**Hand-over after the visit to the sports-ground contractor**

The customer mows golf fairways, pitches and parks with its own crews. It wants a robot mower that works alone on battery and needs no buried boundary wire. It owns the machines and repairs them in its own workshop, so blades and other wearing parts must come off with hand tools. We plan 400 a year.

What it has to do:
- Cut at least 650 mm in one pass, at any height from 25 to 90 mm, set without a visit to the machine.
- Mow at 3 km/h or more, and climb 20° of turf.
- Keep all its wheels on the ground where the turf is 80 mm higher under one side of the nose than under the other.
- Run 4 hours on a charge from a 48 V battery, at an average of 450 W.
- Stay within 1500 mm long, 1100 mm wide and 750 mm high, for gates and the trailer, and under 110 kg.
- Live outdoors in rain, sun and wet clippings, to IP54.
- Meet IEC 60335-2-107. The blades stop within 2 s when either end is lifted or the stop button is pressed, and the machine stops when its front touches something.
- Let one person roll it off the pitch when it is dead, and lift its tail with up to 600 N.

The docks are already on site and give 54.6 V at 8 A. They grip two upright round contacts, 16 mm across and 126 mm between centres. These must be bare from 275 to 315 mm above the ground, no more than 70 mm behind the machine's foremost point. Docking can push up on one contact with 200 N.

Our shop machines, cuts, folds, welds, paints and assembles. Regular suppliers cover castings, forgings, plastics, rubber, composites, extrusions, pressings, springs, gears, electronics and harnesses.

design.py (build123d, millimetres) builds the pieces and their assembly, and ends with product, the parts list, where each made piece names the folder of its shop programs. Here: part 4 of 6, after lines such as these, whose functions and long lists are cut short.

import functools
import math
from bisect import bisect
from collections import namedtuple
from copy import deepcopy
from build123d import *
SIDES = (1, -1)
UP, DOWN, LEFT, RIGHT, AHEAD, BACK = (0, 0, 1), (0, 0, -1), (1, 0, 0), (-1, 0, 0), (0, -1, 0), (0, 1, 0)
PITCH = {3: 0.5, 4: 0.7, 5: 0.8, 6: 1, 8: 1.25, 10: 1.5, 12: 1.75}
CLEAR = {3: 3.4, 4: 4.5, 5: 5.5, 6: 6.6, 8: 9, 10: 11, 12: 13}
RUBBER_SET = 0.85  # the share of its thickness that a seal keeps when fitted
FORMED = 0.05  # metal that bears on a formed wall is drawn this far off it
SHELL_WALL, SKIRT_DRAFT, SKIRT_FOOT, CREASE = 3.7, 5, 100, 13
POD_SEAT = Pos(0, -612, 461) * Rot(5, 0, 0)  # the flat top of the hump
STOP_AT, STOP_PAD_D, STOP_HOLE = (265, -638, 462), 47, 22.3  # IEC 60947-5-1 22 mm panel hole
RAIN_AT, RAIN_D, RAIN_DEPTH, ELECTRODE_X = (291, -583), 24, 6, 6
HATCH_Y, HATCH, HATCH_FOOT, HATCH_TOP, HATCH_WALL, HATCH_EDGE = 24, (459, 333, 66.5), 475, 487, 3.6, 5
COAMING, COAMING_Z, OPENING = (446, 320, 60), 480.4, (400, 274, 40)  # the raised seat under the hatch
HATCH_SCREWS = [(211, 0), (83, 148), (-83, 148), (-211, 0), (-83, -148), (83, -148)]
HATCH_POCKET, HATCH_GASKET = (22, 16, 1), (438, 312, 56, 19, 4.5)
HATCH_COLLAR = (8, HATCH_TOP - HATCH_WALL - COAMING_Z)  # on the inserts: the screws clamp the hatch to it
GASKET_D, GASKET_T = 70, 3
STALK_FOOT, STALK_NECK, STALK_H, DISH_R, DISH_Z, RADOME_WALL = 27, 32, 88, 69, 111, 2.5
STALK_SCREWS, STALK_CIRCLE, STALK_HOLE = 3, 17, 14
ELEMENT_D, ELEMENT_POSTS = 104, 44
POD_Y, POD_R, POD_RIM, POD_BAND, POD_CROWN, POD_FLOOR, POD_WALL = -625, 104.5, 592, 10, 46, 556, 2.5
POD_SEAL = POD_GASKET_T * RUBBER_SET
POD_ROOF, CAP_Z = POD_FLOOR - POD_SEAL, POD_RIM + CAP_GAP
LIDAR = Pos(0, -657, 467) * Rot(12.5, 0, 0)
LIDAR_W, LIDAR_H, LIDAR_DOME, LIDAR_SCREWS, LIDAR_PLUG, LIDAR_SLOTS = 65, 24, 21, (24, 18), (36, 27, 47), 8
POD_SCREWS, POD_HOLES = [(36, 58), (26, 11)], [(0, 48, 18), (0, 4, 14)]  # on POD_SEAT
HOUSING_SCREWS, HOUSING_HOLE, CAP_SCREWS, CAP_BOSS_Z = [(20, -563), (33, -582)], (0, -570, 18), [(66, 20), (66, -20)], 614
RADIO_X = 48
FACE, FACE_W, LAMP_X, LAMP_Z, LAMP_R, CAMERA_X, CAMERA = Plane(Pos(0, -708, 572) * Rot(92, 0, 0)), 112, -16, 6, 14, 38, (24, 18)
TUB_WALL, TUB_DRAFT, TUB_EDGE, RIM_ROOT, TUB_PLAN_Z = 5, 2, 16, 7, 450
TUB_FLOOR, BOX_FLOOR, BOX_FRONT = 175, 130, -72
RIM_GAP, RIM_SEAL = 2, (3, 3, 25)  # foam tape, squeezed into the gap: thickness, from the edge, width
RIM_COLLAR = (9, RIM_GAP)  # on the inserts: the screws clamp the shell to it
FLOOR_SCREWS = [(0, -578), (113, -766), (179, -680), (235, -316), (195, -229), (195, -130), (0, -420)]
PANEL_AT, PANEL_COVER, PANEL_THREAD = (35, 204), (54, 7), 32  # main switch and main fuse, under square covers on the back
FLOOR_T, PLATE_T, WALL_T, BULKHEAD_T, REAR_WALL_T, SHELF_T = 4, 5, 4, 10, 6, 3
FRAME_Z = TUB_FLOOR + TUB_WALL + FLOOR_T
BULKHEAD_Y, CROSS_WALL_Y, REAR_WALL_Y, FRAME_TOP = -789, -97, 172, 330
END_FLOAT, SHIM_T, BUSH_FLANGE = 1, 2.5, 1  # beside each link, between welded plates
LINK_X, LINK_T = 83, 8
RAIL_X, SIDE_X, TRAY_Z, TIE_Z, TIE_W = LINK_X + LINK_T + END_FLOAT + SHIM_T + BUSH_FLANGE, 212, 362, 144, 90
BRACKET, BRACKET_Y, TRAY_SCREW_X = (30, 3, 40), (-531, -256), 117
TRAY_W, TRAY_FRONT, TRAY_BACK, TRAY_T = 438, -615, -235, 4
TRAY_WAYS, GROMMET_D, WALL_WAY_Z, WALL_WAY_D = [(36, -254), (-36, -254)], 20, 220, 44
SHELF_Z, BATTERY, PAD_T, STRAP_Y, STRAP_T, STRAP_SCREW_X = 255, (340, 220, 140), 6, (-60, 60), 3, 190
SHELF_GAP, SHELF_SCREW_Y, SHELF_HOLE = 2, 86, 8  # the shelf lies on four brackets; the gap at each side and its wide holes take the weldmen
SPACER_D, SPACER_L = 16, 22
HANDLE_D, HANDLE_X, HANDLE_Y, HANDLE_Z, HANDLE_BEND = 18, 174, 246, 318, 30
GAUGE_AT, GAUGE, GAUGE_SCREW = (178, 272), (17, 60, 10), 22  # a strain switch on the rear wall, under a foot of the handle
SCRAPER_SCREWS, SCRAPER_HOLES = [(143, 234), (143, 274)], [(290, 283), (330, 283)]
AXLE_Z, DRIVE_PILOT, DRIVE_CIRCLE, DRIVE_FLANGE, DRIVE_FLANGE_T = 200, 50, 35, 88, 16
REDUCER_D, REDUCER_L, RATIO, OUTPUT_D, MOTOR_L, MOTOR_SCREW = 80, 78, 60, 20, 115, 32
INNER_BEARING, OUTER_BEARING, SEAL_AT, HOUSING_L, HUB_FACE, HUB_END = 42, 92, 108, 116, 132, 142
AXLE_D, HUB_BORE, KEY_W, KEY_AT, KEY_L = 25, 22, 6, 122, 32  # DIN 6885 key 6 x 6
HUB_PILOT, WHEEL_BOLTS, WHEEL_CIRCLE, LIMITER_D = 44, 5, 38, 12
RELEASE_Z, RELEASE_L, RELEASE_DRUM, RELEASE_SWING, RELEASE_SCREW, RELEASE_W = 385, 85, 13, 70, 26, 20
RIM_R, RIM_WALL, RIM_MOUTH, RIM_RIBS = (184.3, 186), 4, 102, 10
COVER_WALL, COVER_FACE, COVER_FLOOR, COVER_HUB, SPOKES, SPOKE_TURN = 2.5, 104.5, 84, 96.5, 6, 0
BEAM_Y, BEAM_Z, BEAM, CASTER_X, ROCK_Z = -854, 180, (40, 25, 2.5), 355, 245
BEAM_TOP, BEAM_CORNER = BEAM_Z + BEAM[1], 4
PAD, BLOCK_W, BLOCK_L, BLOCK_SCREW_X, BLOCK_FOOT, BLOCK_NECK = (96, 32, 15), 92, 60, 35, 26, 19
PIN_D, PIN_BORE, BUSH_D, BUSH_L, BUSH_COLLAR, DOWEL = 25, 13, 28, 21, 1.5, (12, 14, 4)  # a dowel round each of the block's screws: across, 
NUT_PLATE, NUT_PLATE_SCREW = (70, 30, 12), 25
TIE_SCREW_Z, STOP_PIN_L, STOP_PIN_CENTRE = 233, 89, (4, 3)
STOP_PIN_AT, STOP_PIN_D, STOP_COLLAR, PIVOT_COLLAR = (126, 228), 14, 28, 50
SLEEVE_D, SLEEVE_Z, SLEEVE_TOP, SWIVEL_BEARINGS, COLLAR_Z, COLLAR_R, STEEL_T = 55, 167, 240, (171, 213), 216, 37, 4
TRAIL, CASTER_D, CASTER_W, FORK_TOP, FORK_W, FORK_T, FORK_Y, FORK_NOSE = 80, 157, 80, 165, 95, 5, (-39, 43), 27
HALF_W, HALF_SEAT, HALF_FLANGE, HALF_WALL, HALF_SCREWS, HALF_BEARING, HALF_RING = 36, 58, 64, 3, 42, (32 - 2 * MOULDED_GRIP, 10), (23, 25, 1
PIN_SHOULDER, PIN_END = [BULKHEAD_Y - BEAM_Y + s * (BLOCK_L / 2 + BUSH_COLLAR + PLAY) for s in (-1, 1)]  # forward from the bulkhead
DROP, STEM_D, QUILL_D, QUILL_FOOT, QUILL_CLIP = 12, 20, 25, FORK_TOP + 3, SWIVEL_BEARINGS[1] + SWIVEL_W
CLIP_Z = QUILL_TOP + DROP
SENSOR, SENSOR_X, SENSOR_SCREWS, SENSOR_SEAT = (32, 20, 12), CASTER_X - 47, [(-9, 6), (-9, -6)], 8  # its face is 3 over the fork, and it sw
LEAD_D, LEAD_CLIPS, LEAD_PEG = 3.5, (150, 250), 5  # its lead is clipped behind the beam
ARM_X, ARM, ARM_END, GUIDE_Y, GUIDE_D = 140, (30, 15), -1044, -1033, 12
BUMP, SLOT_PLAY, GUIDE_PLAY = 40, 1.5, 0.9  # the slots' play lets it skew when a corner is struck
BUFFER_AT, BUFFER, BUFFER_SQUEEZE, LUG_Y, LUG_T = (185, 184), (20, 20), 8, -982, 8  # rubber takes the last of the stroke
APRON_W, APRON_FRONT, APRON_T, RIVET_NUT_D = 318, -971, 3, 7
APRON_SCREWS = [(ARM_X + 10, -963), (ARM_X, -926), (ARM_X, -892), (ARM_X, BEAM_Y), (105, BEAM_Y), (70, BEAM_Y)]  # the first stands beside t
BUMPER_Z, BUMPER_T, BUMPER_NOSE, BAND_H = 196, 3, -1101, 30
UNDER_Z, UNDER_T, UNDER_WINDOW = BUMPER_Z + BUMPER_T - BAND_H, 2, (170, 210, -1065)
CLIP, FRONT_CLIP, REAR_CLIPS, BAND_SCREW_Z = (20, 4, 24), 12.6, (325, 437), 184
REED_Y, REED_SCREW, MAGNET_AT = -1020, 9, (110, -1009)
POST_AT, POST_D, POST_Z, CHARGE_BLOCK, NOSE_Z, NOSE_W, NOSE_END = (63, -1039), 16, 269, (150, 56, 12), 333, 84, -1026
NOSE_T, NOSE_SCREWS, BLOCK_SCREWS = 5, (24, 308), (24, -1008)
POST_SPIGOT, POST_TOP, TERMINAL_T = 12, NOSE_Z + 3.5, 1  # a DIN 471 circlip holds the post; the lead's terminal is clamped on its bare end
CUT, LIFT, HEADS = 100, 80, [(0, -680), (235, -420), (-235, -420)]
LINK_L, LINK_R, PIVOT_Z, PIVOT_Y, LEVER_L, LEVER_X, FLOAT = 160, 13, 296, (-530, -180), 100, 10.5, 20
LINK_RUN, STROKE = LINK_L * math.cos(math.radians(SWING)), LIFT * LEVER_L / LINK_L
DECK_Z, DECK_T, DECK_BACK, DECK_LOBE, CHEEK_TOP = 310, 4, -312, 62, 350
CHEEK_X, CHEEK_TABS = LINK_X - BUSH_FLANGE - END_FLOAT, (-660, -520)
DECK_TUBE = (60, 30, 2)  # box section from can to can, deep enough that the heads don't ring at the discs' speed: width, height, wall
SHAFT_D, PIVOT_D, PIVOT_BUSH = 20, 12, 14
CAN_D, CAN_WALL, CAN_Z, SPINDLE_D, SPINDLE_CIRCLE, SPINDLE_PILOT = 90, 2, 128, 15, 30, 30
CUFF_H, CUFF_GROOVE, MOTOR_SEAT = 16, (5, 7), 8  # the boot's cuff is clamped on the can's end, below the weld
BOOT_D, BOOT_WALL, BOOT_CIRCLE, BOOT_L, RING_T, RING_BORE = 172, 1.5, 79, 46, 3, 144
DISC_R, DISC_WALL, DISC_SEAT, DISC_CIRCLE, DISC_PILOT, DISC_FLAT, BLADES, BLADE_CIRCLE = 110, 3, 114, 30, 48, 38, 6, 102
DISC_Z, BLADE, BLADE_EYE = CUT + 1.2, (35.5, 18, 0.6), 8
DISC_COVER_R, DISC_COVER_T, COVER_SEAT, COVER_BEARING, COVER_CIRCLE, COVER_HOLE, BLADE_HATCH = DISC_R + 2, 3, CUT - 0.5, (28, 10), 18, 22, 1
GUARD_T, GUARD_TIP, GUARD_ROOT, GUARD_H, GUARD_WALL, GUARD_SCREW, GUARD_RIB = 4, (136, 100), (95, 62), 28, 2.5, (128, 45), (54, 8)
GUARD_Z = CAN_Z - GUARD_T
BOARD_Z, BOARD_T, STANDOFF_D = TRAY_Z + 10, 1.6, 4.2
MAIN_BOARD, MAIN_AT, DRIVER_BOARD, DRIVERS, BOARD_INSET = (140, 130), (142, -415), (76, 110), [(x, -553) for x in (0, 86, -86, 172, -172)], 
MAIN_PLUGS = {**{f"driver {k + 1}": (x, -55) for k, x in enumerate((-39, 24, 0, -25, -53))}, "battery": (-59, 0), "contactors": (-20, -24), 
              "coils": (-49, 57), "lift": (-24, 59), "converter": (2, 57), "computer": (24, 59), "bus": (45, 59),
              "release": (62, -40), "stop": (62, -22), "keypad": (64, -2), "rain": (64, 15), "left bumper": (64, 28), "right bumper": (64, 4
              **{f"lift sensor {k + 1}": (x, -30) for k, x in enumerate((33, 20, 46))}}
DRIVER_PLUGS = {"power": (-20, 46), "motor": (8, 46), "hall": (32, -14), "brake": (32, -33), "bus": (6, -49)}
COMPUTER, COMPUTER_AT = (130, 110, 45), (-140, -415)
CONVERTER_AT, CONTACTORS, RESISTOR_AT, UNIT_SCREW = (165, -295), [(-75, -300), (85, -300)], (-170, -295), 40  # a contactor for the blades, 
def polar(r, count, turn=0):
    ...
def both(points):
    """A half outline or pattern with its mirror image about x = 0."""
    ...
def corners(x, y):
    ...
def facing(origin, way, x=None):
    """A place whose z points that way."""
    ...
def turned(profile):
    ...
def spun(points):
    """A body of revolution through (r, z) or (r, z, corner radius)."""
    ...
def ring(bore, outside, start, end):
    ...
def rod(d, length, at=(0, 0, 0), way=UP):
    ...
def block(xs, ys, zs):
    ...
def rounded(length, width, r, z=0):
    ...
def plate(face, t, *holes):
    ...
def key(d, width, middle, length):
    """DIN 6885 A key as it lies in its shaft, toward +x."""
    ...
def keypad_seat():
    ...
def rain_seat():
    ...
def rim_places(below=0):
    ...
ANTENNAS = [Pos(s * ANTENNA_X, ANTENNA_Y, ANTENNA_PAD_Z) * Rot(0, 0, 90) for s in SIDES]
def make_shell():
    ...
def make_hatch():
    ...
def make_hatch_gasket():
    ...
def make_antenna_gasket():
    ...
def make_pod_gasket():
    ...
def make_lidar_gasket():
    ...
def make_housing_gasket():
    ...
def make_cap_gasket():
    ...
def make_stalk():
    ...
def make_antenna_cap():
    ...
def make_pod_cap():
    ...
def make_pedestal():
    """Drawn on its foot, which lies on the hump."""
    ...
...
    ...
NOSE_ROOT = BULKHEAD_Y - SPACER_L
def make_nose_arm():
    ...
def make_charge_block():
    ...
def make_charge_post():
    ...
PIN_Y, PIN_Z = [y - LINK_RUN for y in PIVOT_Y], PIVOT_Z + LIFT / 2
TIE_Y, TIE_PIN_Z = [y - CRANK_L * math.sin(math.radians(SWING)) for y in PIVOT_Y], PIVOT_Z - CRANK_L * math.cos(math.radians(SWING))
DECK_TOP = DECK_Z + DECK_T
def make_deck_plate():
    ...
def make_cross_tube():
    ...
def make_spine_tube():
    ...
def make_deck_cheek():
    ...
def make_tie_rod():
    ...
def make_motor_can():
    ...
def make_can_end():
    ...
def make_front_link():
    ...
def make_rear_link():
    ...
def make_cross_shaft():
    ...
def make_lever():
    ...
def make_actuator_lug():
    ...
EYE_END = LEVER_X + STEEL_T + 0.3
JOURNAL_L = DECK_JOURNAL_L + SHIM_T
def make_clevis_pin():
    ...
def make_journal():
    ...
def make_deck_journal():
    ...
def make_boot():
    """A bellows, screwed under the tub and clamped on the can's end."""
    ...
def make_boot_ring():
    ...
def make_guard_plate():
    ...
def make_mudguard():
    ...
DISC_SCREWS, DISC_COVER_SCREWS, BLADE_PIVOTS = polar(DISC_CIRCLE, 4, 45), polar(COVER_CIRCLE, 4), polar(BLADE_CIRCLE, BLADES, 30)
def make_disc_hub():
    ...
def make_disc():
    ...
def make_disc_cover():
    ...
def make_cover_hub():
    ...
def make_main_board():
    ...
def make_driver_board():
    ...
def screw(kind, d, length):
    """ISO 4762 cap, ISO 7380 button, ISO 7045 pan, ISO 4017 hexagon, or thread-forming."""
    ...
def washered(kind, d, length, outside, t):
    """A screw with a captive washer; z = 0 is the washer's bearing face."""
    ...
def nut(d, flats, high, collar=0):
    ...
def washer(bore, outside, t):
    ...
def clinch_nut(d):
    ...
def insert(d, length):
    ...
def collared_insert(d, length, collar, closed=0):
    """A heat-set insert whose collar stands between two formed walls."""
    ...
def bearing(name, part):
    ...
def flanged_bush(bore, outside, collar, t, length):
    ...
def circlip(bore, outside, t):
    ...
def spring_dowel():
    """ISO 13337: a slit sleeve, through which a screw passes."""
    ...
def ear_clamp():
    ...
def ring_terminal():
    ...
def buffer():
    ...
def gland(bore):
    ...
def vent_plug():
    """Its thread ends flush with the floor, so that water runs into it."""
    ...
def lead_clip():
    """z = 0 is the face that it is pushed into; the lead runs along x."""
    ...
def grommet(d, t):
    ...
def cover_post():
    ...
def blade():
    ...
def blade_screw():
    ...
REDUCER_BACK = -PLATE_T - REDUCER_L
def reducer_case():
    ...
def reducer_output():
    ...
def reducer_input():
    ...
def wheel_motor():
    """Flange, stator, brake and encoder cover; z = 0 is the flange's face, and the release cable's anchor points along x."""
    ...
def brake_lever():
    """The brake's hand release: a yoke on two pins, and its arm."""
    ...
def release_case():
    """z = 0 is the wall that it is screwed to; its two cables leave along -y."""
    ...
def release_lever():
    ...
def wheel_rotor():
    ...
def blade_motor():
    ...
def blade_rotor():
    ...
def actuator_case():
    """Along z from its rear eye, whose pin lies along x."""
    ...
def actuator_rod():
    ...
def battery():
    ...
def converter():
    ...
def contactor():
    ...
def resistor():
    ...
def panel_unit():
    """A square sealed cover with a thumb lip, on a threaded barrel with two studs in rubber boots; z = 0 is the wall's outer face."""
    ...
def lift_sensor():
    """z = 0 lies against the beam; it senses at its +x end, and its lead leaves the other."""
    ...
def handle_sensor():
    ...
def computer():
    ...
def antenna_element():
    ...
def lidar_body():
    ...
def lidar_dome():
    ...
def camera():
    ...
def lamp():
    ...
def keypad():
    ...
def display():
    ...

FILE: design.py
STOP_TRAVEL = 3


def stop_switch():
    return turned([(0, -45), (9.5, -45), (9.5, -18), (11, -18), (11, 0), (13.5, 0), (13.5, 3, 1), (6.1, 3), (6.1, -6), (7.6, -6), (7.6, -9 - STOP_TRAVEL), (0, -9 - STOP_TRAVEL)])


def stop_button():
    return spun([(0, -9), (7.5, -9), (7.5, -6), (6, -6), (6, 3 + STOP_TRAVEL), (10.5, 3 + STOP_TRAVEL), (10.5, 11), (15.5, 14, 1), (15.5, 22, 2.5), (11.5, 22, 1), (10.5, 20), (8.5, 20), (7.5, 21, 1), (0, 21)])


def reed_switch():
    with BuildPart() as part:
        add([block((-14, 14), (-10, 4), (0, 3)), block((-14, 14), (-10, -4), (3, 7))])
        add([rod(CLEAR[3], 3, (u, 0, 0)) for u in (-REED_SCREW, REED_SCREW)], mode=Mode.SUBTRACT)
    return part.part


def radio_antenna():
    return plate(rounded(14, 44, 2), 0.5)


# ---- Where each copy lies

def down_at(x, y, z):
    return Pos(x, y, z) * Rot(180, 0, 0)


def across(x):
    """For a plate drawn in y and z that lies from x toward the left."""
    return Plane.YZ.offset(x).location


def athwart(y):
    """For a plate drawn in x and z that lies from y toward the nose."""
    return Plane.XZ.offset(-y).location


def pair(x, t):
    return [across(x), across(-x - t)]


def each(places, *shifts):
    return [at * shift for at in places for shift in shifts]


def z_of(*heights):
    return [Pos(0, 0, z) for z in heights]


HERE, PROUD = [Pos(0, 0, 0)], Pos(0, 0, 2 * FORMED)
DRIVES = [facing((s * (SIDE_X + PLATE_T), 0, AXLE_Z), (s, 0, 0), UP) for s in SIDES]
MOTORS = each(DRIVES, Pos(0, 0, REDUCER_BACK))
STATORS = [at * Rot(0, 0, -90 * s) for s, at in zip(SIDES, MOTORS)]
RELEASE = athwart(REAR_WALL_Y) * Pos(0, RELEASE_Z)
SENSORS = [facing((s * SENSOR_X, BEAM_Y, BEAM_Z), DOWN, (s, 0, 0)) for s in SIDES]
PAIRS = each(DRIVES, Pos(0, 0, HUB_FACE + RIM_WALL))
WHEELS = each(PAIRS, Rot(180, 0, 0), Rot(0, 0, 0))
CASTERS = [Pos(s * CASTER_X, BEAM_Y) for s in SIDES]
CASTER_AXLES = each(CASTERS, facing((0, TRAIL, CASTER_D / 2), LEFT, UP))
HALVES = each(CASTER_AXLES, Rot(0, 0, 0), Rot(180, 0, 0))
ROCKER = facing((0, BULKHEAD_Y, ROCK_Z), AHEAD)
STOP_PINS = [facing((s * STOP_PIN_AT[0], BULKHEAD_Y, STOP_PIN_AT[1]), AHEAD) for s in SIDES]
REEDS = [facing((s * (ARM_X - ARM[0] / 2), REED_Y, BEAM_Z + 4.5), (-s, 0, 0), (0, s, 0)) for s in SIDES]
SPINDLES = [Pos(x, y) for x, y in HEADS]
BLADE_PLACES = each(SPINDLES, *[Rot(0, 0, 30 + 360 * k / BLADES) * Pos(BLADE_CIRCLE, 0) for k in range(BLADES)])
GUARDS = each(SPINDLES, Pos(0, 0, GUARD_Z), Pos(0, 0, GUARD_Z) * Rot(0, 0, 180))
RAISED = (0, -LINK_RUN, LIFT / 2)
LINKS = [[facing((x, y, PIVOT_Z), LEFT, RAISED) for x in (LINK_X, -LINK_X - LINK_T)] for y in PIVOT_Y]
JOURNALS = [facing((s * (LINK_X + LINK_T), y, PIVOT_Z), (s, 0, 0)) for s in SIDES for y in PIVOT_Y]
DECK_JOURNALS = [facing((s * LINK_X, y, z), (-s, 0, 0)) for ys, z in ((PIN_Y, PIN_Z), (TIE_Y, TIE_PIN_Z)) for s in SIDES for y in ys]
ACTUATOR = facing((0, *CASE_EYE), BACK, LEFT)
EYES = [facing((0, *eye), LEFT) for eye in (CASE_EYE, ROD_EYE)]
STALKS = each(ANTENNAS, Pos(0, 0, GASKET_T * RUBBER_SET))
POD = Pos(Plane(POD_SEAT).z_dir * GASKET_T * RUBBER_SET)
LIDAR_SEAT = POD * LIDAR * Pos(0, 0, POD_SEAL)
POSTS = [Pos(x, y) for x, y in both([POST_AT])]
REAR_SPACERS = [facing((x, HANDLE_FOOT, z), BACK) for x, z in both(SCRAPER_SCREWS)]
NOSE_SPACERS = [facing((x, BULKHEAD_Y, z), AHEAD) for x, z in both([NOSE_SCREWS])]
BOOT_RING_Z = TUB_FLOOR - BOOT_WALL * RUBBER_SET - RING_T
TRAY_TOP, SHELF_TOP = TRAY_Z + TRAY_T, SHELF_Z + SHELF_T
STRAP_SPOTS = [(s * STRAP_SCREW_X, HATCH_Y + y) for y in STRAP_Y for s in SIDES]

PLACES = {
    "Tub": HERE, "Rim insert": rim_places(SHELL_WALL + RIM_GAP), "Rim seal": HERE, "Gland": GLANDS, "Vent": VENTS,
    "Floor plate": z_of(FRAME_Z - FLOOR_T), "Rail": pair(RAIL_X, PLATE_T), "Side plate": pair(SIDE_X, PLATE_T),
    "Bulkhead": [athwart(BULKHEAD_Y + BULKHEAD_T)], "Cross wall": [athwart(CROSS_WALL_Y + WALL_T)], "Rear wall": [athwart(HANDLE_FOOT)], "Box tie": z_of(TIE_Z),
    "Wall grommet": [athwart(CROSS_WALL_Y + WALL_T) * Pos(0, WALL_WAY_Z)], **{name: places for name, (_, places) in SEALS.items()},
    "Main switch": each(PANELS[:1], PROUD), "Main fuse": each(PANELS[1:], PROUD), "Panel nut": each(PANELS, down_at(0, 0, -TUB_WALL - FORMED)),
    "Tray bracket": [facing((s * (RAIL_X + PLATE_T), y, TRAY_Z), (0, s, 0), (s, 0, 0)) for s in SIDES for y in BRACKET_Y],
    "Floor nut": [Pos(x, y, FRAME_Z) for x, y in both(FLOOR_SCREWS)], "Floor screw": [down_at(x, y, TUB_FLOOR - FORMED) for x, y in both(FLOOR_SCREWS)],
    "Rear nut": [facing((x, REAR_WALL_Y, z), AHEAD) for x, z in both(SCRAPER_SCREWS)], "Rear spacer": REAR_SPACERS,
    "Scraper": [athwart(HANDLE_FOOT + SPACER_L + 3), facing((0, HANDLE_FOOT + SPACER_L, 0), BACK, RIGHT)], "Scraper screw": [facing((x, HANDLE_FOOT + SPACER_L + 3, z), BACK) for x, z in both(SCRAPER_SCREWS)],
    "Handle": z_of(HANDLE_Z), "Handle screw": [facing((s * HANDLE_X, REAR_WALL_Y, HANDLE_Z), AHEAD) for s in SIDES],
    "Handle sensor": [athwart(REAR_WALL_Y) * Pos(GAUGE_AT)], "Handle sensor screw": [athwart(REAR_WALL_Y) * Pos(x, z, GAUGE[2]) for x, z in GAUGE_SCREWS],
    "Release case": [RELEASE], "Release lever": [RELEASE], "Release screw": [athwart(REAR_WALL_Y) * Pos(x, z, 4) for x, z in RELEASE_SCREWS],

    "Axle housing": DRIVES, "Axle": DRIVES, "Bearing spacer": DRIVES, "Wheel hub": DRIVES, "Reducer case": DRIVES, "Reducer output": DRIVES, "Reducer input": DRIVES, "Wheel motor": STATORS, "Brake lever": STATORS, "Wheel rotor": MOTORS,
    "Motor screw": each(MOTORS, *[down_at(x, y, -8) for x, y in corners(MOTOR_SCREW, MOTOR_SCREW)]), "Drive screw": each(DRIVES, *[Pos(x, y, DRIVE_FLANGE_T) for x, y in polar(DRIVE_CIRCLE, 4)]),
    "Inboard bearing inner": each(DRIVES, *z_of(INNER_BEARING)), "Inboard bearing outer": each(DRIVES, *z_of(INNER_BEARING)), "Outboard bearing inner": each(DRIVES, *z_of(OUTER_BEARING)), "Outboard bearing outer": each(DRIVES, *z_of(OUTER_BEARING)),
    "Housing circlip": each(DRIVES, *z_of(OUTER_BEARING + 12)), "Shaft seal": each(DRIVES, *z_of(SEAL_AT)), "Hub key": DRIVES, "Hub washer": each(DRIVES, *z_of(HUB_END)), "Cover post": each(DRIVES, *z_of(HUB_END + 3)),
    "Wheel rim": WHEELS, "Tyre": WHEELS, "Wheel sleeve": each(WHEELS, *[Pos(x, y) for x, y in polar(WHEEL_CIRCLE, WHEEL_BOLTS)]), "Wheel bolt": each(PAIRS, *[Pos(x, y, RIM_WALL) for x, y in polar(WHEEL_CIRCLE, WHEEL_BOLTS)]),
    "Wheel cover": each(PAIRS, Rot(0, 0, SPOKE_TURN)), "Cover screw": each(PAIRS, *z_of(COVER_HUB)), "Hub cap": PAIRS,

    "Pivot pin": [ROCKER], "Pivot washer": each([ROCKER], *z_of(PIN_END)), "Pivot screw": each([ROCKER], *z_of(PIN_END + 3)),
    "Nut plate": [athwart(BULKHEAD_Y + BULKHEAD_T + NUT_PLATE[2]) * Pos(0, ROCK_Z)], "Nut plate screw": [facing((s * NUT_PLATE_SCREW, BULKHEAD_Y + BULKHEAD_T + NUT_PLATE[2], ROCK_Z), BACK) for s in SIDES],
    "Stop pin": STOP_PINS, "Stop washer": each(STOP_PINS, down_at(0, 0, -BULKHEAD_T)), "Stop screw": each(STOP_PINS, down_at(0, 0, -BULKHEAD_T - 4)),
    "Beam": [Pos(0, BEAM_Y, BEAM_Z)], "Sleeve": CASTERS, "Collar": [at * Pos(0, 0, COLLAR_Z) * Rot(0, 0, turn) for at, turn in zip(CASTERS, (0, 180))], "Beam pad": [Pos(0, BEAM_Y, BEAM_TOP)],
    "Pivot block": [athwart(BEAM_Y + BLOCK_L / 2)], "Block dowel": [Pos(s * BLOCK_SCREW_X, BEAM_Y, BLOCK_Z - DOWEL[2]) for s in SIDES],
    "Block screw": [Pos(s * BLOCK_SCREW_X, BEAM_Y, BLOCK_Z + BLOCK_FOOT) for s in SIDES], "Pivot bush": [facing((0, BEAM_Y + s * BLOCK_L / 2, ROCK_Z), (0, s, 0)) for s in SIDES],
    "Tie screw": [facing((s * BLOCK_SCREW_X, BEAM_Y - BLOCK_L / 2, TIE_SCREW_Z), AHEAD) for s in SIDES], "Quill": CASTERS, "Quill circlip": each(CASTERS, *z_of(QUILL_CLIP)),
    "Lift sensor": SENSORS, "Sensor screw": each(SENSORS, *[Pos(x, y, SENSOR_SEAT) for x, y in SENSOR_SCREWS]), "Lead clip": [facing((s * x, BEAM_Y + BEAM[0] / 2, BEAM_Z + BEAM[1] / 2), BACK, LEFT) for s in SIDES for x in LEAD_CLIPS],
    "Swivel bearing inner": each(CASTERS, *z_of(*SWIVEL_BEARINGS)), "Swivel bearing outer": each(CASTERS, *z_of(*SWIVEL_BEARINGS)), "Stem": CASTERS, "Stem circlip": each(CASTERS, *z_of(CLIP_Z)), "Caster cap": CASTERS,
    "Fork": CASTERS, "Stem washer": each(CASTERS, down_at(0, 0, FORK_TOP - FORK_T)), "Stem screw": each(CASTERS, down_at(0, 0, FORK_TOP - FORK_T - 3)),
    "Caster half": HALVES, "Caster tyre": CASTER_AXLES, "Caster screw": each(HALVES, *[Pos(x, y, HALF_WALL) for x, y in polar(HALF_SCREWS, 2, 45)]),
    "Caster bearing inner": each(HALVES, *z_of(HALF_W - 10)), "Caster bearing outer": each(HALVES, *z_of(HALF_W - 10)), "Caster spacer": HALVES, "Caster tube": CASTER_AXLES,
    "Caster bolt": each(CASTER_AXLES, down_at(0, 0, -FORK_W / 2)), "Caster nut": each(CASTER_AXLES, *z_of(FORK_W / 2)),

    "Bumper arm": [Pos(s * ARM_X, 0, BEAM_Z) for s in SIDES], "Gusset": [across(s * ARM_X + x) for s in SIDES for x in (ARM[0] / 2, -ARM[0] / 2 - STEEL_T)],
    "Apron": z_of(BEAM_Z - APRON_T), "Apron nut": [down_at(x, y, BEAM_Z) for x, y in both(APRON_SCREWS) if y == BEAM_Y], "Apron screw": [down_at(x, y, BEAM_Z - APRON_T) for x, y in both(APRON_SCREWS)],
    "Bumper plate": z_of(BUMPER_Z), "Bumper band": HERE, "Band clip": each(band_places(), facing((BUMPER_Z - BAND_SCREW_Z, 0, -0.08), AHEAD, RIGHT)), "Band screw": each(band_places(), *z_of(BUMPER_T)),
    "Guide bush": [Pos(s * ARM_X, GUIDE_Y) for s in SIDES], "Glide washer": [Pos(s * ARM_X, GUIDE_Y) for s in SIDES], "Guide screw": [Pos(s * ARM_X, GUIDE_Y, BUMPER_Z + BUMPER_T) for s in SIDES],
    "Bumper spring": [facing((s * ARM_X, SPRING_SEAT, BEAM_Z + ARM[1] / 2), AHEAD) for s in SIDES], "Magnet": [Pos(s * MAGNET_AT[0], MAGNET_AT[1], BUMPER_Z - 3) for s in SIDES],
    "Bumper switch": REEDS, "Switch screw": each(REEDS, *[Pos(s * REED_SCREW, 0, 3) for s in SIDES]),
    "Bumper cover": z_of(UNDER_Z), "Guide bolt": [down_at(s * ARM_X, GUIDE_Y, UNDER_Z) for s in SIDES], "Buffer": [facing((s * BUFFER_AT[0], LUG_Y, BUFFER_AT[1]), AHEAD) for s in SIDES],
    "Buffer lug": [facing((s * (ARM_X + ARM[0] / 2), LUG_Y + LUG_T * (s > 0), BEAM_Z + ARM[1] / 2), (0, -s, 0), (s, 0, 0)) for s in SIDES],
    "Buffer stop": [Pos(s * (BUFFER_AT[0] + CLIP[0] / 2), LUG_Y - BUFFER[1] + BUFFER_SQUEEZE - BUMP, BUMPER_Z - CLIP[2] / 2) * Rot(0, 0, turn) for s, turn in zip(SIDES, (180, 270))],
    "Nose spacer": NOSE_SPACERS, "Nose arm": z_of(NOSE_Z), "Nose screw": [facing((x, NOSE_ROOT - NOSE_T, z), AHEAD) for x, z in both([NOSE_SCREWS])],
    "Charge block": z_of(NOSE_Z - CHARGE_BLOCK[2]), "Charge block screw": [Pos(x, y, NOSE_Z + NOSE_T) for x, y in both([BLOCK_SCREWS])],
    "Charge post": POSTS, "Post circlip": each(POSTS, *z_of(NOSE_Z + FORMED)), "Post terminal": each(POSTS, *z_of(POST_TOP)), "Post screw": each(POSTS, *z_of(POST_TOP + TERMINAL_T)),

    "Deck plate": z_of(DECK_Z), "Deck cheek": pair(CHEEK_X - PLATE_T, PLATE_T), "Motor can": each(SPINDLES, *z_of(CAN_Z + CUFF_H)), "Can end": each(SPINDLES, *z_of(CAN_Z)),
    "Front link": LINKS[0], "Rear link": LINKS[1], "Cross shaft": [facing((0, PIVOT_Y[1], PIVOT_Z), LEFT)], "Lever": [facing((x, PIVOT_Y[1], PIVOT_Z), LEFT, tuple(-v for v in RAISED)) for x in (LEVER_X, -LEVER_X - STEEL_T)],
    "Cross tube": [Pos(0, HEADS[1][1], DECK_TOP)], "Spine tube": [Pos(0, HEADS[1][1] - DECK_TUBE[0] / 2, DECK_TOP) * Rot(0, 0, -90)], "Tie rod": each(pair(CHEEK_X - PLATE_T, PLATE_T), Pos(0, TIE_PIN_Z)),
    "Journal": JOURNALS, "Link shim": JOURNALS, "Journal screw": each(JOURNALS, *z_of(JOURNAL_L + 2.5)), "Deck journal": DECK_JOURNALS, "Deck journal screw": each(DECK_JOURNALS, down_at(0, 0, -LINK_T)),
    "Link bush": each(JOURNALS, down_at(0, 0, SHIM_T + END_FLOAT + BUSH_FLANGE)) + each(DECK_JOURNALS, down_at(0, 0, END_FLOAT + BUSH_FLANGE)),
    "Actuator case": [ACTUATOR], "Actuator rod": [ACTUATOR], "Clevis pin": EYES, "Clevis clip": each(EYES, *z_of(EYE_END + 0.05)),
    "Actuator lug": [Pos(0, CASE_EYE[0], TRAY_TOP) * Rot(0, 0, turn) for turn in (0, 180)], "Lug nut": [down_at(x, y, TRAY_Z) for x, y in LUG_SPOTS], "Lug screw": [Pos(x, y, TRAY_TOP + STEEL_T) for x, y in LUG_SPOTS],
    "Boot": each(SPINDLES, *z_of(TUB_FLOOR)), "Boot clamp": each(SPINDLES, *z_of(TUB_FLOOR - BOOT_L + 1.5)), "Boot ring": each(SPINDLES, *z_of(BOOT_RING_Z)), "Boot screw": [down_at(x, y, BOOT_RING_Z) for x, y in BOOT_SCREWS],
    "Blade motor": each(SPINDLES, *z_of(CAN_Z + MOTOR_SEAT)), "Blade rotor": each(SPINDLES, *z_of(CAN_Z + MOTOR_SEAT)), "Guard plate": each(SPINDLES, *z_of(GUARD_Z)), "Spindle screw": each(SPINDLES, *[down_at(x, y, GUARD_Z) for x, y in polar(SPINDLE_CIRCLE, 4, 45)]),
    "Mudguard": GUARDS, "Mudguard screw": each(GUARDS, *[down_at(GUARD_SCREW[0], s * GUARD_SCREW[1], -GUARD_WALL) for s in SIDES]),
    "Disc hub": SPINDLES, "Spindle end screw": each(SPINDLES, down_at(0, 0, COVER_SEAT)), "Cover hub": SPINDLES, "Cover bearing inner": each(SPINDLES, *z_of(COVER_SEAT)), "Cover bearing outer": each(SPINDLES, *z_of(COVER_SEAT)),
    "Disc": SPINDLES, "Disc screw": each(SPINDLES, *[down_at(x, y, DISC_SEAT - DISC_WALL) for x, y in DISC_SCREWS]), "Disc cover": SPINDLES, "Disc cover screw": each(SPINDLES, *[down_at(x, y, COVER_SEAT - DISC_COVER_T) for x, y in DISC_COVER_SCREWS]),
    "Blade insert": each(BLADE_PLACES, down_at(0, 0, DISC_Z)), "Blade screw": each(BLADE_PLACES, down_at(0, 0, DISC_Z)), "Blade": each(BLADE_PLACES, *z_of(CUT)),

    "Tray": z_of(TRAY_Z), "Bracket nut": [down_at(x, y, TRAY_Z - BRACKET[1]) for x, y in TRAY_SCREWS], "Tray screw": [Pos(x, y, TRAY_TOP) for x, y in TRAY_SCREWS], "Grommet": [Pos(x, y, TRAY_Z) for x, y in TRAY_WAYS], "Standoff": [Pos(x, y, TRAY_Z) for x, y in BOARD_SCREWS],
    "Main board": [Pos(*MAIN_AT, BOARD_Z)], "Driver board": [Pos(*at, BOARD_Z) for at in DRIVERS], "Board screw": [Pos(x, y, BOARD_Z + BOARD_T) for x, y in BOARD_SCREWS],
    "Computer": [Pos(*COMPUTER_AT, TRAY_TOP)], "Converter": [Pos(*CONVERTER_AT, TRAY_TOP)], "Contactor": [Pos(*at, TRAY_TOP) for at in CONTACTORS], "Brake resistor": [Pos(*RESISTOR_AT, TRAY_TOP)], "Unit screw": [Pos(x, y, TRAY_TOP + 4) for x, y in UNIT_SCREWS],
    "Shelf bracket": [facing((s * SIDE_X, HATCH_Y + t * SHELF_SCREW_Y, SHELF_Z), (0, -s, 0), (-s, 0, 0)) for s in SIDES for t in SIDES], "Shelf nut": [down_at(x, HATCH_Y + y, SHELF_Z - BRACKET[1]) for x, y in SHELF_SCREWS],
    "Battery shelf": [Pos(0, HATCH_Y, SHELF_Z)], "Shelf screw": [Pos(x, HATCH_Y + y, SHELF_TOP) for x, y in SHELF_SCREWS],
    "Battery pad": [Pos(0, HATCH_Y, SHELF_TOP)], "Battery": [Pos(0, HATCH_Y, SHELF_TOP + PAD_T)], "Battery strap": [Pos(0, HATCH_Y + y, SHELF_TOP) for y in STRAP_Y],
    "Strap nut": [down_at(x, y, SHELF_Z) for x, y in STRAP_SPOTS], "Strap screw": [Pos(x, y, SHELF_TOP + STRAP_T) for x, y in STRAP_SPOTS],

    "Shell": HERE, "Shell screw": rim_places(-2 * FORMED), "Hatch": [Pos(0, HATCH_Y)], "Hatch gasket": [Pos(0, HATCH_Y, COAMING_Z)],
    "Hatch insert": [Pos(x, HATCH_Y + y, COAMING_Z) for x, y in HATCH_SCREWS], "Hatch screw": [Pos(x, HATCH_Y + y, HATCH_TOP - HATCH_POCKET[2]) for x, y in HATCH_SCREWS],
    "Antenna gasket": ANTENNAS, "Stalk": STALKS, "Stalk screw": each(ANTENNAS, *[down_at(x, y, -SHELL_WALL) for x, y in polar(STALK_CIRCLE, STALK_SCREWS, 60)]),
    "Antenna": each(STALKS, *z_of(DISH_Z)), "Antenna screw": each(STALKS, *[Pos(x, y, DISH_Z + 2) for x, y in polar(ELEMENT_POSTS, 2, 90)]), "Antenna cap": each(STALKS, *z_of(DISH_Z)),
    "Pod gasket": [POD_SEAT], "Pedestal": [POD * POD_SEAT], "Pedestal screw": [POD_SEAT * down_at(x, y, -SHELL_WALL) for x, y in both(POD_SCREWS)],
    "Lidar gasket": [POD * LIDAR], "Lidar": [LIDAR_SEAT], "Lidar dome": [LIDAR_SEAT], "Lidar screw": [POD * LIDAR * down_at(x, y, -POD_WALL) for x, y in corners(*LIDAR_SCREWS)],
    "Housing gasket": [POD * Pos(0, 0, POD_ROOF)], "Camera housing": [POD], "Housing screw": [POD * down_at(x, y, POD_ROOF - POD_WALL) for x, y in both(HOUSING_SCREWS)], "Camera": [POD * FACE.location * Pos(CAMERA_X, 0)], "Lamp": [POD],
    "Radio antenna": [POD * Pos(s * RADIO_X, POD_Y, POD_FLOOR + POD_WALL) for s in SIDES], "Cap gasket": [POD * Pos(0, POD_Y, POD_RIM)], "Pod cap": [POD * Pos(0, POD_Y, CAP_Z)], "Pod cap screw": [POD * down_at(x, POD_Y + y, CAP_BOSS_Z - 3) for x, y in both(CAP_SCREWS)],
    "Keypad": [keypad_seat()], "Display": [keypad_seat()], "Stop switch": [Pos(STOP_AT)], "Stop button": [Pos(STOP_AT)], "Stop nut": [Pos(STOP_AT) * down_at(0, 0, -SHELL_WALL)],
    "Rain electrode": each([rain_seat()], *[Pos(0, s * ELECTRODE_X) for s in SIDES]), "Electrode nut": each([rain_seat()], *[down_at(0, s * ELECTRODE_X, -SHELL_WALL - FORMED) for s in SIDES]),
}


def placed(name, piece):
    return [at * piece for at in PLACES[name]]


def copies(*names):
    return [f"{name}-{k + 1}" for name in names for k in range(len(PLACES[name]))]


def share(k, of, *names):
    """The k-th of so many equal shares of each of these pieces: those of one wheel, caster or disc."""
    return [copy for name in names for copy in copies(name)[k * len(PLACES[name]) // of:(k + 1) * len(PLACES[name]) // of]]


# ---- Words for the product's description

def thread(d, start, end, male=False, pitch=None):
    return {"male": male, "d": d, "pitch": pitch or PITCH[d], "from": start, "to": end}


def unit(name, finish, material, grams=None, **more):
    return {"bought": name, "finish": finish, "material": material, **({"grams": grams} if grams else {}), **more}


def joined(how, *pairs):
    """Each copy of the first piece to the copy of the second on whose share it falls."""
    out = []
    for many, few in pairs:
        many, few = [copies(v) if isinstance(v, str) else v for v in (many, few)]
        out += [[copy, few[k * len(few) // len(many)], how] for k, copy in enumerate(many)]
    return out


def hinge(name, on, moves, at, axis, **more):
    return {"name": name, "type": "hinge", "on": on, "moves": moves, "at": at, "axis": axis, **more}


def put(what, travel, way=None):
    """Steps that bring copies in from that way, or each along its own z (from behind, if the travel is below zero)."""
    steps = {}
    for copy in copies(what) if isinstance(what, str) else what:
        name, k = copy.rsplit("-", 1)
        own = way or tuple(round(v, 5) + 0 for v in Plane(PLACES[name][int(k) - 1]).z_dir * math.copysign(1, travel))
        steps.setdefault(own, []).append(copy)
    return [{"put": group, "from": own, "travel": abs(travel)} for own, group in steps.items()]


def built(name, first, steps, travel=0, way=UP, path=None):
    """A group that is built aside on its first copies and then brought in."""
    move = {"path": path} if path else {"from": way, "travel": travel}
    return [{"group": name, "steps": [{"put": first}, *steps]}, {"put": [f"@{name}"], **move}]


def cable(d, *points, finish="black rubber"):
    """A cable through points: (x, y, z) on the frame or (body, x, y, z); a pair of these gives a point and its direction."""
    rows = [p if isinstance(p[0], tuple) else (p, None) for p in points]
    spots = [Vector(p[-3:]) for p, _ in rows]
    ways = [Vector(way) if way else (spots[min(k + 1, len(rows) - 1)] - spots[k]).normalized() + (spots[k] - spots[k - 1]).normalized() for k, (_, way) in enumerate(rows)]
    return {"d": d, "finish": finish, "through": [[p[0] if len(p) > 3 else "frame", [round(v, 2) for v in spot], [round(v, 3) for v in way.normalized()]] for (p, _), spot, way in zip(rows, spots, ways)]}


def point(place, *at):
    return tuple((place * Pos(*at)).position)


def plug(name, driver=None, aside=0):
    """Where a cable enters a socket of the main board, or of a driver."""
    (x, y), (u, v) = (MAIN_AT, MAIN_PLUGS[name]) if driver is None else (DRIVERS[driver], DRIVER_PLUGS[name])
    return x + u + aside, y + v, BOARD_Z + BOARD_T


def over(z, start, *via, end=None):
    """Points from a socket up to that height, along it through (x, y), and down into another socket if there is one."""
    stops = [Vector(*p[:2], z) for p in (start, *via, *[end] * bool(end))]
    lead = lambda a, b, rise: tuple(a + (b - a).normalized() * min(rise, 0.45 * (b - a).length))
    return [(start, UP), lead(stops[0], stops[1], z - start[2]), *[(*p, z) for p in via], *([lead(stops[-1], stops[-2], z - end[2]), (end, DOWN)] if end else [])]

if __name__ == "__main__":
    assembly = Compound(children=[
        *placed("Shell", make_shell()),  # Shell
        *placed("Hatch", make_hatch()),  # Hatch
        *placed("Hatch gasket", make_hatch_gasket()),  # Hatch gasket
        *placed("Tub", make_tub()),  # Tub
        *placed("Antenna gasket", make_antenna_gasket()),  # Antenna gasket
        *placed("Stalk", make_stalk()),  # Stalk
        *placed("Antenna cap", make_antenna_cap()),  # Antenna cap
        *placed("Pod cap", make_pod_cap()),  # Pod cap
        *placed("Pedestal", make_pedestal()),  # Pedestal
        *placed("Camera housing", make_camera_housing()),  # Camera housing
        *placed("Floor plate", make_floor_plate()),  # Floor plate
        *placed("Rail", make_rail()),  # Rail
        *placed("Bulkhead", make_bulkhead()),  # Bulkhead
        *placed("Cross wall", make_cross_wall()),  # Cross wall
        *placed("Side plate", make_side_plate()),  # Side plate
        *placed("Rear wall", make_rear_wall()),  # Rear wall
        *placed("Tray bracket", make_tray_bracket()),  # Tray bracket
        *placed("Tray", make_tray()),  # Tray
        *placed("Battery shelf", make_battery_shelf()),  # Battery shelf
        *placed("Battery pad", make_battery_pad()),  # Battery pad
        *placed("Battery strap", make_battery_strap()),  # Battery strap
        *placed("Rear spacer", make_wall_spacer()),  # Rear spacer
        *placed("Nose spacer", make_wall_spacer()),  # Nose spacer
        *placed("Handle", make_handle()),  # Handle
        *placed("Scraper", make_scraper()),  # Scraper
        *placed("Axle housing", make_axle_housing()),  # Axle housing
        *placed("Axle", make_axle()),  # Axle
        *placed("Bearing spacer", make_bearing_spacer()),  # Bearing spacer
        *placed("Wheel hub", make_wheel_hub()),  # Wheel hub
        *placed("Drive gasket", make_drive_gasket()),  # Drive gasket
        *placed("Wheel rim", make_wheel_rim()),  # Wheel rim
        *placed("Tyre", make_tyre()),  # Tyre
        *placed("Wheel cover", make_wheel_cover()),  # Wheel cover
        *placed("Hub cap", make_hub_cap()),  # Hub cap
        *placed("Pivot pin", make_pivot_pin()),  # Pivot pin
        *placed("Stop pin", make_stop_pin()),  # Stop pin
        *placed("Beam", make_beam()),  # Beam
        *placed("Sleeve", make_sleeve()),  # Sleeve
        *placed("Collar", make_collar()),  # Collar
        *placed("Beam pad", make_beam_pad()),  # Beam pad
        *placed("Pivot block", make_pivot_block()),  # Pivot block
        *placed("Stem", make_stem()),  # Stem
        *placed("Caster cap", make_caster_cap()),  # Caster cap
        *placed("Fork", make_fork()),  # Fork
        *placed("Caster half", make_caster_half()),  # Caster half
        *placed("Caster tyre", make_caster_tyre()),  # Caster tyre
        *placed("Caster spacer", make_caster_spacer()),  # Caster spacer
        *placed("Caster tube", make_caster_tube()),  # Caster tube
        *placed("Bumper arm", make_bumper_arm()),  # Bumper arm
        *placed("Gusset", make_gusset()),  # Gusset
        *placed("Apron", make_apron()),  # Apron
        *placed("Bumper plate", make_bumper_plate()),  # Bumper plate
        *placed("Bumper band", make_bumper_band()),  # Bumper band
        *placed("Band clip", make_band_clip()),  # Band clip
        *placed("Guide bush", make_guide_bush()),  # Guide bush
        *placed("Glide washer", make_glide_washer()),  # Glide washer
        *placed("Bumper spring", make_bumper_spring()),  # Bumper spring
        *placed("Nose arm", make_nose_arm()),  # Nose arm
        *placed("Charge block", make_charge_block()),  # Charge block
        *placed("Charge post", make_charge_post()),  # Charge post
        *placed("Deck plate", make_deck_plate()),  # Deck plate
        *placed("Deck cheek", make_deck_cheek()),  # Deck cheek
        *placed("Motor can", make_motor_can()),  # Motor can
        *placed("Can end", make_can_end()),  # Can end
        *placed("Front link", make_front_link()),  # Front link
        *placed("Rear link", make_rear_link()),  # Rear link
        *placed("Cross shaft", make_cross_shaft()),  # Cross shaft
        *placed("Lever", make_lever()),  # Lever
        *placed("Journal", make_journal()),  # Journal
        *placed("Clevis pin", make_clevis_pin()),  # Clevis pin
        *placed("Actuator lug", make_actuator_lug()),  # Actuator lug
        *placed("Boot", make_boot()),  # Boot
        *placed("Boot ring", make_boot_ring()),  # Boot ring

        *placed("Guard plate", make_guard_plate()),  # Guard plate
        *placed("Mudguard", make_mudguard()),  # Mudguard
        *placed("Disc hub", make_disc_hub()),  # Disc hub
        *placed("Disc", make_disc()),  # Disc
        *placed("Disc cover", make_disc_cover()),  # Disc cover
        *placed("Main board", make_main_board()),  # Main board
        *placed("Driver board", make_driver_board()),  # Driver board
        *placed("Box tie", make_box_tie()),  # Box tie
        *placed("Pod gasket", make_pod_gasket()),  # Pod gasket
        *placed("Nut plate", make_nut_plate()),  # Nut plate
        *placed("Bumper cover", make_bumper_cover()),  # Bumper cover
        *placed("Buffer lug", make_buffer_lug()),  # Buffer lug
        *placed("Buffer stop", make_buffer_stop()),  # Buffer stop
        *placed("Cross tube", make_cross_tube()),  # Cross tube
        *placed("Spine tube", make_spine_tube()),  # Spine tube
        *placed("Tie rod", make_tie_rod()),  # Tie rod
        *placed("Deck journal", make_deck_journal()),  # Deck journal
        *placed("Lidar gasket", make_lidar_gasket()),  # Lidar gasket
        *placed("Housing gasket", make_housing_gasket()),  # Housing gasket
        *placed("Cap gasket", make_cap_gasket()),  # Cap gasket
        *placed("Shelf bracket", make_tray_bracket()),  # Shelf bracket
        *placed("Quill", make_quill()),  # Quill
        *placed("Cover hub", make_cover_hub()),  # Cover hub
        *placed("Pivot seal", wall_seal(PIVOT_COLLAR)),  # Pivot seal
        *placed("Stop seal", wall_seal(STOP_COLLAR)),  # Stop seal
        *placed("Nose seal", wall_seal(SPACER_D)),  # Nose seal
        *placed("Handle seal", wall_seal(HANDLE_D)),  # Handle seal
        *placed("Upper seal", wall_seal(SPACER_D)),  # Upper seal
        *placed("Lower seal", wall_seal(SPACER_D)),  # Lower seal
        *placed("Gland", gland(9)),  # Gland
        *placed("Vent", vent_plug()),  # Vent
        *placed("Pivot washer", washer(13, 37, 3)),  # Pivot washer
        *placed("Hub washer", washer(11, 34, 3)),  # Hub washer
        *placed("Stem washer", washer(11, 34, 3)),  # Stem washer
        *placed("Floor screw", washered("button", 6, 16, 18, 1.6)),  # Floor screw
        *placed("Wheel bolt", washered("hexagon", 8, 20, 24, 2)),  # Wheel bolt
        *placed("Wheel sleeve", washer(8.5, LIMITER_D, RIM_WALL)),  # Wheel sleeve
        *placed("Post screw", washered("button", 6, 12, 12, 1.6)),  # Post screw
        *placed("Post terminal", ring_terminal()),  # Post terminal
        *placed("Post circlip", circlip(11.5, 15.5, 1)),  # Post circlip
        *placed("Spindle end screw", washered("button", 6, 16, 18, 1.6)),  # Spindle end screw
        *placed("Cover screw", screw("button", 10, 16)),  # Cover screw
        *placed("Rain electrode", screw("pan", 3, 10)),  # Rain electrode
        *placed("Rim insert", collared_insert(5, 5, RIM_COLLAR)),  # Rim insert
        *placed("Hatch insert", collared_insert(4, 4, HATCH_COLLAR, 0.8)),  # Hatch insert
        *placed("Apron nut", ring(5, RIVET_NUT_D, -9.5, 0)),  # Apron nut
        *placed("Stop washer", washer(8.4, 21, 4)),  # Stop washer
        *placed("Reducer case", reducer_case()),  # Reducer case
        *placed("Reducer output", reducer_output()),  # Reducer output
        *placed("Reducer input", reducer_input()),  # Reducer input
        *placed("Wheel motor", wheel_motor()),  # Wheel motor
        *placed("Wheel rotor", wheel_rotor()),  # Wheel rotor
        *placed("Brake lever", brake_lever()),  # Brake lever
        *placed("Release case", release_case()),  # Release case
        *placed("Release lever", release_lever()),  # Release lever
        *placed("Housing circlip", circlip(42, 49.5, 1.75)),  # Housing circlip
        *placed("Stem circlip", circlip(19, 25, 1.2)),  # Stem circlip
        *placed("Quill circlip", circlip(23.9, 30, 1.2)),  # Quill circlip
        *placed("Shaft seal", washer(32, 47, 7)),  # Shaft seal
        *placed("Hub key", key(HUB_BORE, KEY_W, KEY_AT, KEY_L)),  # Hub key
        *placed("Cover post", cover_post()),  # Cover post
        *placed("Pivot bush", flanged_bush(PIN_D, BUSH_D, 35, BUSH_COLLAR, BUSH_L)),  # Pivot bush
        *placed("Block dowel", spring_dowel()),  # Block dowel
        *placed("Link bush", flanged_bush(PIVOT_D, PIVOT_BUSH, 20, BUSH_FLANGE, 6)),  # Link bush
        *placed("Link shim", washer(12.2, 24, SHIM_T)),  # Link shim
        *placed("Buffer", buffer()),  # Buffer
        *placed("Bumper switch", reed_switch()),  # Bumper switch
        *placed("Actuator case", actuator_case()),  # Actuator case
        *placed("Actuator rod", actuator_rod()),  # Actuator rod
        *placed("Blade motor", blade_motor()),  # Blade motor
        *placed("Blade rotor", blade_rotor()),  # Blade rotor
        *placed("Blade", blade()),  # Blade
        *placed("Blade screw", blade_screw()),  # Blade screw
        *placed("Rim seal", rim_seal()),  # Rim seal
        *placed("Boot clamp", ear_clamp()),  # Boot clamp
        *placed("Grommet", grommet(GROMMET_D, TRAY_T)),  # Grommet
        *placed("Wall grommet", grommet(WALL_WAY_D, WALL_T)),  # Wall grommet
        *placed("Computer", computer()),  # Computer
        *placed("Converter", converter()),  # Converter
        *placed("Contactor", contactor()),  # Contactor
        *placed("Brake resistor", resistor()),  # Brake resistor
        *placed("Main switch", panel_unit()),  # Main switch
        *placed("Main fuse", panel_unit()),  # Main fuse
        *placed("Panel nut", nut(PANEL_THREAD, 38, 6)),  # Panel nut
        *placed("Lift sensor", lift_sensor()),  # Lift sensor
        *placed("Lead clip", lead_clip()),  # Lead clip
        *placed("Handle sensor", handle_sensor()),  # Handle sensor
        *placed("Battery", battery()),  # Battery
        *placed("Antenna", antenna_element()),  # Antenna
        *placed("Lidar", lidar_body()),  # Lidar
        *placed("Lidar dome", lidar_dome()),  # Lidar dome
        *placed("Camera", camera()),  # Camera
        *placed("Lamp", lamp()),  # Lamp
        *placed("Radio antenna", radio_antenna()),  # Radio antenna
        *placed("Keypad", keypad()),  # Keypad
        *placed("Display", display()),  # Display
        *placed("Stop switch", stop_switch()),  # Stop switch
        *placed("Stop button", stop_button()),  # Stop button
        *placed("Stop nut", washer(22, 27, 5)),  # Stop nut
        *placed("Inboard bearing inner", bearing("6905", "inner")),  # Inboard bearing inner
        *placed("Inboard bearing outer", bearing("6905", "outer")),  # Inboard bearing outer
        *placed("Outboard bearing inner", bearing("6005", "inner")),  # Outboard bearing inner
        *placed("Outboard bearing outer", bearing("6005", "outer")),  # Outboard bearing outer
        *placed("Swivel bearing inner", bearing("6905", "inner")),  # Swivel bearing inner
        *placed("Swivel bearing outer", bearing("6905", "outer")),  # Swivel bearing outer
        *placed("Caster bearing inner", bearing("6201", "inner")),  # Caster bearing inner
        *placed("Caster bearing outer", bearing("6201", "outer")),  # Caster bearing outer
        *placed("Cover bearing inner", bearing("3902", "inner")),  # Cover bearing inner
        *placed("Cover bearing outer", bearing("3902", "outer")),  # Cover bearing outer
        *placed("Scraper screw", screw("cap", 6, 35)),  # Scraper screw
        *placed("Handle screw", screw("cap", 8, 20)),  # Handle screw
        *placed("Motor screw", screw("cap", 5, 20)),  # Motor screw
        *placed("Drive screw", screw("cap", 6, 30)),  # Drive screw
        *placed("Pivot screw", screw("hexagon", 12, 130)),  # Pivot screw
        *placed("Nut plate screw", screw("cap", 6, 20)),  # Nut plate screw
        *placed("Guide bolt", screw("hexagon", 8, 12)),  # Guide bolt
        *placed("Deck journal screw", screw("button", 6, 16) + rod(13.6, 1)),  # Deck journal screw
        *placed("Stop screw", screw("cap", 8, 20)),  # Stop screw
        *placed("Block screw", screw("cap", 8, 40)),  # Block screw
        *placed("Stem screw", screw("hexagon", 10, 20)),  # Stem screw
        *placed("Caster screw", screw("tapping", 4.2, 16)),  # Caster screw
        *placed("Caster bolt", screw("hexagon", 12, 110)),  # Caster bolt
        *placed("Apron screw", screw("button", 5, 10)),  # Apron screw
        *placed("Band screw", screw("button", 4, 8)),  # Band screw
        *placed("Guide screw", screw("button", 8, 16)),  # Guide screw
        *placed("Switch screw", screw("pan", 3, 8)),  # Switch screw
        *placed("Sensor screw", screw("cap", 3, 12)),  # Sensor screw
        *placed("Handle sensor screw", screw("cap", 5, 16)),  # Handle sensor screw
        *placed("Release screw", screw("cap", 5, 10)),  # Release screw
        *placed("Tie screw", screw("button", 5, 10)),  # Tie screw
        *placed("Nose screw", screw("cap", 8, 35)),  # Nose screw
        *placed("Charge block screw", screw("button", 5, 16)),  # Charge block screw
        *placed("Journal screw", screw("cap", 6, 20)),  # Journal screw
        *placed("Lug screw", screw("cap", 5, 10)),  # Lug screw
        *placed("Boot screw", screw("pan", 4, 16)),  # Boot screw
        *placed("Spindle screw", screw("button", 5, 20)),  # Spindle screw
        *placed("Mudguard screw", screw("pan", 4, 8)),  # Mudguard screw
        *placed("Disc screw", screw("cap", 4, 8)),  # Disc screw
        *placed("Disc cover screw", screw("button", 4, 10)),  # Disc cover screw
        *placed("Tray screw", screw("button", 5, 10)),  # Tray screw
        *placed("Board screw", screw("pan", 3, 8)),  # Board screw
        *placed("Unit screw", screw("pan", 4, 8)),  # Unit screw
        *placed("Shelf screw", washered("button", 5, 12, 15, 1.2)),  # Shelf screw
        *placed("Strap screw", screw("cap", 5, 10)),  # Strap screw
        *placed("Shell screw", screw("button", 5, 10)),  # Shell screw
        *placed("Hatch screw", screw("button", 4, 8)),  # Hatch screw
        *placed("Stalk screw", screw("tapping", 4.2, 19)),  # Stalk screw
        *placed("Antenna screw", screw("tapping", 4.2, 13)),  # Antenna screw
        *placed("Pedestal screw", screw("tapping", 4.2, 16)),  # Pedestal screw
        *placed("Lidar screw", screw("cap", 3, 8)),  # Lidar screw
        *placed("Housing screw", screw("tapping", 4.2, 13)),  # Housing screw
        *placed("Pod cap screw", screw("tapping", 4.2, 13)),  # Pod cap screw
        *placed("Blade insert", insert(4, 8)),  # Blade insert
        *placed("Floor nut", clinch_nut(6)),  # Floor nut
        *placed("Rear nut", clinch_nut(6)),  # Rear nut
        *placed("Bracket nut", clinch_nut(5)),  # Bracket nut
        *placed("Lug nut", clinch_nut(5)),  # Lug nut
        *placed("Strap nut", clinch_nut(5)),  # Strap nut
        *placed("Shelf nut", clinch_nut(5)),  # Shelf nut
        *placed("Standoff", ring(3, STANDOFF_D, 0, BOARD_Z - TRAY_Z)),  # Standoff
        *placed("Caster nut", nut(12, 18, 10.8, 3.6)),  # Caster nut
        *placed("Electrode nut", nut(3, 5.5, 2.4)),  # Electrode nut
        *placed("Clevis clip", circlip(6, 12, 0.7)),  # Clevis clip
        *placed("Magnet", rod(10, 3)),  # Magnet
    ])

    # "foam" is closed-cell EPDM sponge, and the acetal is a black outdoor grade
    # Every machine screw has a polyamide locking patch (DIN 267-28), which the standard names leave out
    pieces = {
        "Shell": {"folder": "shell", "material": "ASA", "finish": "white plastic"},
        "Hatch": {"folder": "hatch", "material": "ASA", "finish": "white plastic"},
        "Hatch gasket": {"folder": "hatch_gasket", "material": "foam", "finish": "black rubber"},
        "Tub": {"folder": "tub", "material": "ASA", "finish": "#d8d8d8 plastic"},
        "Antenna gasket": {"folder": "antenna_gasket", "material": "silicone", "finish": "white plastic"},
        "Stalk": {"folder": "stalk", "material": "ASA", "finish": "white plastic"},
        "Antenna cap": {"folder": "antenna_cap", "material": "ASA", "finish": "white plastic"},
        "Pod cap": {"folder": "pod_cap", "material": "ASA", "finish": "white plastic"},
        "Pedestal": {"folder": "pedestal", "material": "ASA", "finish": "#3a3b3d plastic"},
        "Camera housing": {"folder": "camera_housing", "material": "ASA", "finish": "#3a3b3d plastic"},
        "Floor plate": {"folder": "floor_plate", "material": "aluminium 5052-H32", "finish": "aluminium"},
        "Rail": {"folder": "rail", "material": "aluminium 5052-H32", "finish": "aluminium"},
        "Bulkhead": {"folder": "bulkhead", "material": "aluminium 5052-H32", "finish": "aluminium"},
        "Cross wall": {"folder": "cross_wall", "material": "aluminium 5052-H32", "finish": "aluminium"},
        "Side plate": {"folder": "side_plate", "material": "aluminium 5052-H32", "finish": "aluminium"},
        "Rear wall": {"folder": "rear_wall", "material": "aluminium 5052-H32", "finish": "aluminium"},
        "Tray bracket": {"folder": "tray_bracket", "material": "aluminium 6063-T6", "finish": "aluminium"},
        "Tray": {"folder": "tray", "material": "aluminium 5052-H32", "finish": "aluminium"},
        "Battery shelf": {"folder": "battery_shelf", "material": "aluminium 5052-H32", "finish": "aluminium"},
        "Battery pad": {"folder": "battery_pad", "material": "foam", "finish": "black rubber"},
        "Battery strap": {"folder": "battery_strap", "material": "aluminium 5052-H32", "finish": "aluminium"},
        "Rear spacer": {"folder": "wall_spacer", "material": "aluminium 6061-T6", "finish": "aluminium"},
        "Nose spacer": {"folder": "wall_spacer", "material": "aluminium 6061-T6", "finish": "aluminium"},
        "Handle": {"folder": "handle", "material": "aluminium 6063-T6", "finish": "#a9abad paint"},
        "Scraper": {"folder": "scraper", "material": "wear steel 450 HB", "finish": "black paint"},
        "Axle housing": {"folder": "axle_housing", "material": "aluminium 6061-T6", "finish": "aluminium"},
        "Axle": {"folder": "axle", "material": "alloy steel 42CrMo4", "finish": "blackened steel"},
        "Bearing spacer": {"folder": "bearing_spacer", "material": "stainless steel 303", "finish": "stainless steel"},
        "Wheel hub": {"folder": "wheel_hub", "material": "aluminium 7075-T6", "finish": "aluminium"},
        "Drive gasket": {"folder": "drive_gasket", "material": "rubber EPDM", "finish": "black rubber"},
        "Wheel rim": {"folder": "wheel_rim", "material": "PA6-GF30", "finish": "black plastic"},
        "Tyre": {"folder": "tyre", "material": "rubber NR", "finish": "black rubber"},
        "Wheel cover": {"folder": "wheel_cover", "material": "ASA", "finish": "white plastic"},
        "Hub cap": {"folder": "hub_cap", "material": "ASA", "finish": "white plastic"},
        "Pivot pin": {"folder": "pivot_pin", "material": "alloy steel 42CrMo4", "finish": "nickel"},
        "Stop pin": {"folder": "stop_pin", "material": "alloy steel 42CrMo4", "finish": "nickel"},
        "Beam": {"folder": "beam", "material": "mild steel S235", "finish": "#a9abad paint"},
        "Sleeve": {"folder": "sleeve", "material": "mild steel S235", "finish": "#a9abad paint"},
        "Collar": {"folder": "collar", "material": "mild steel S235", "finish": "#a9abad paint"},
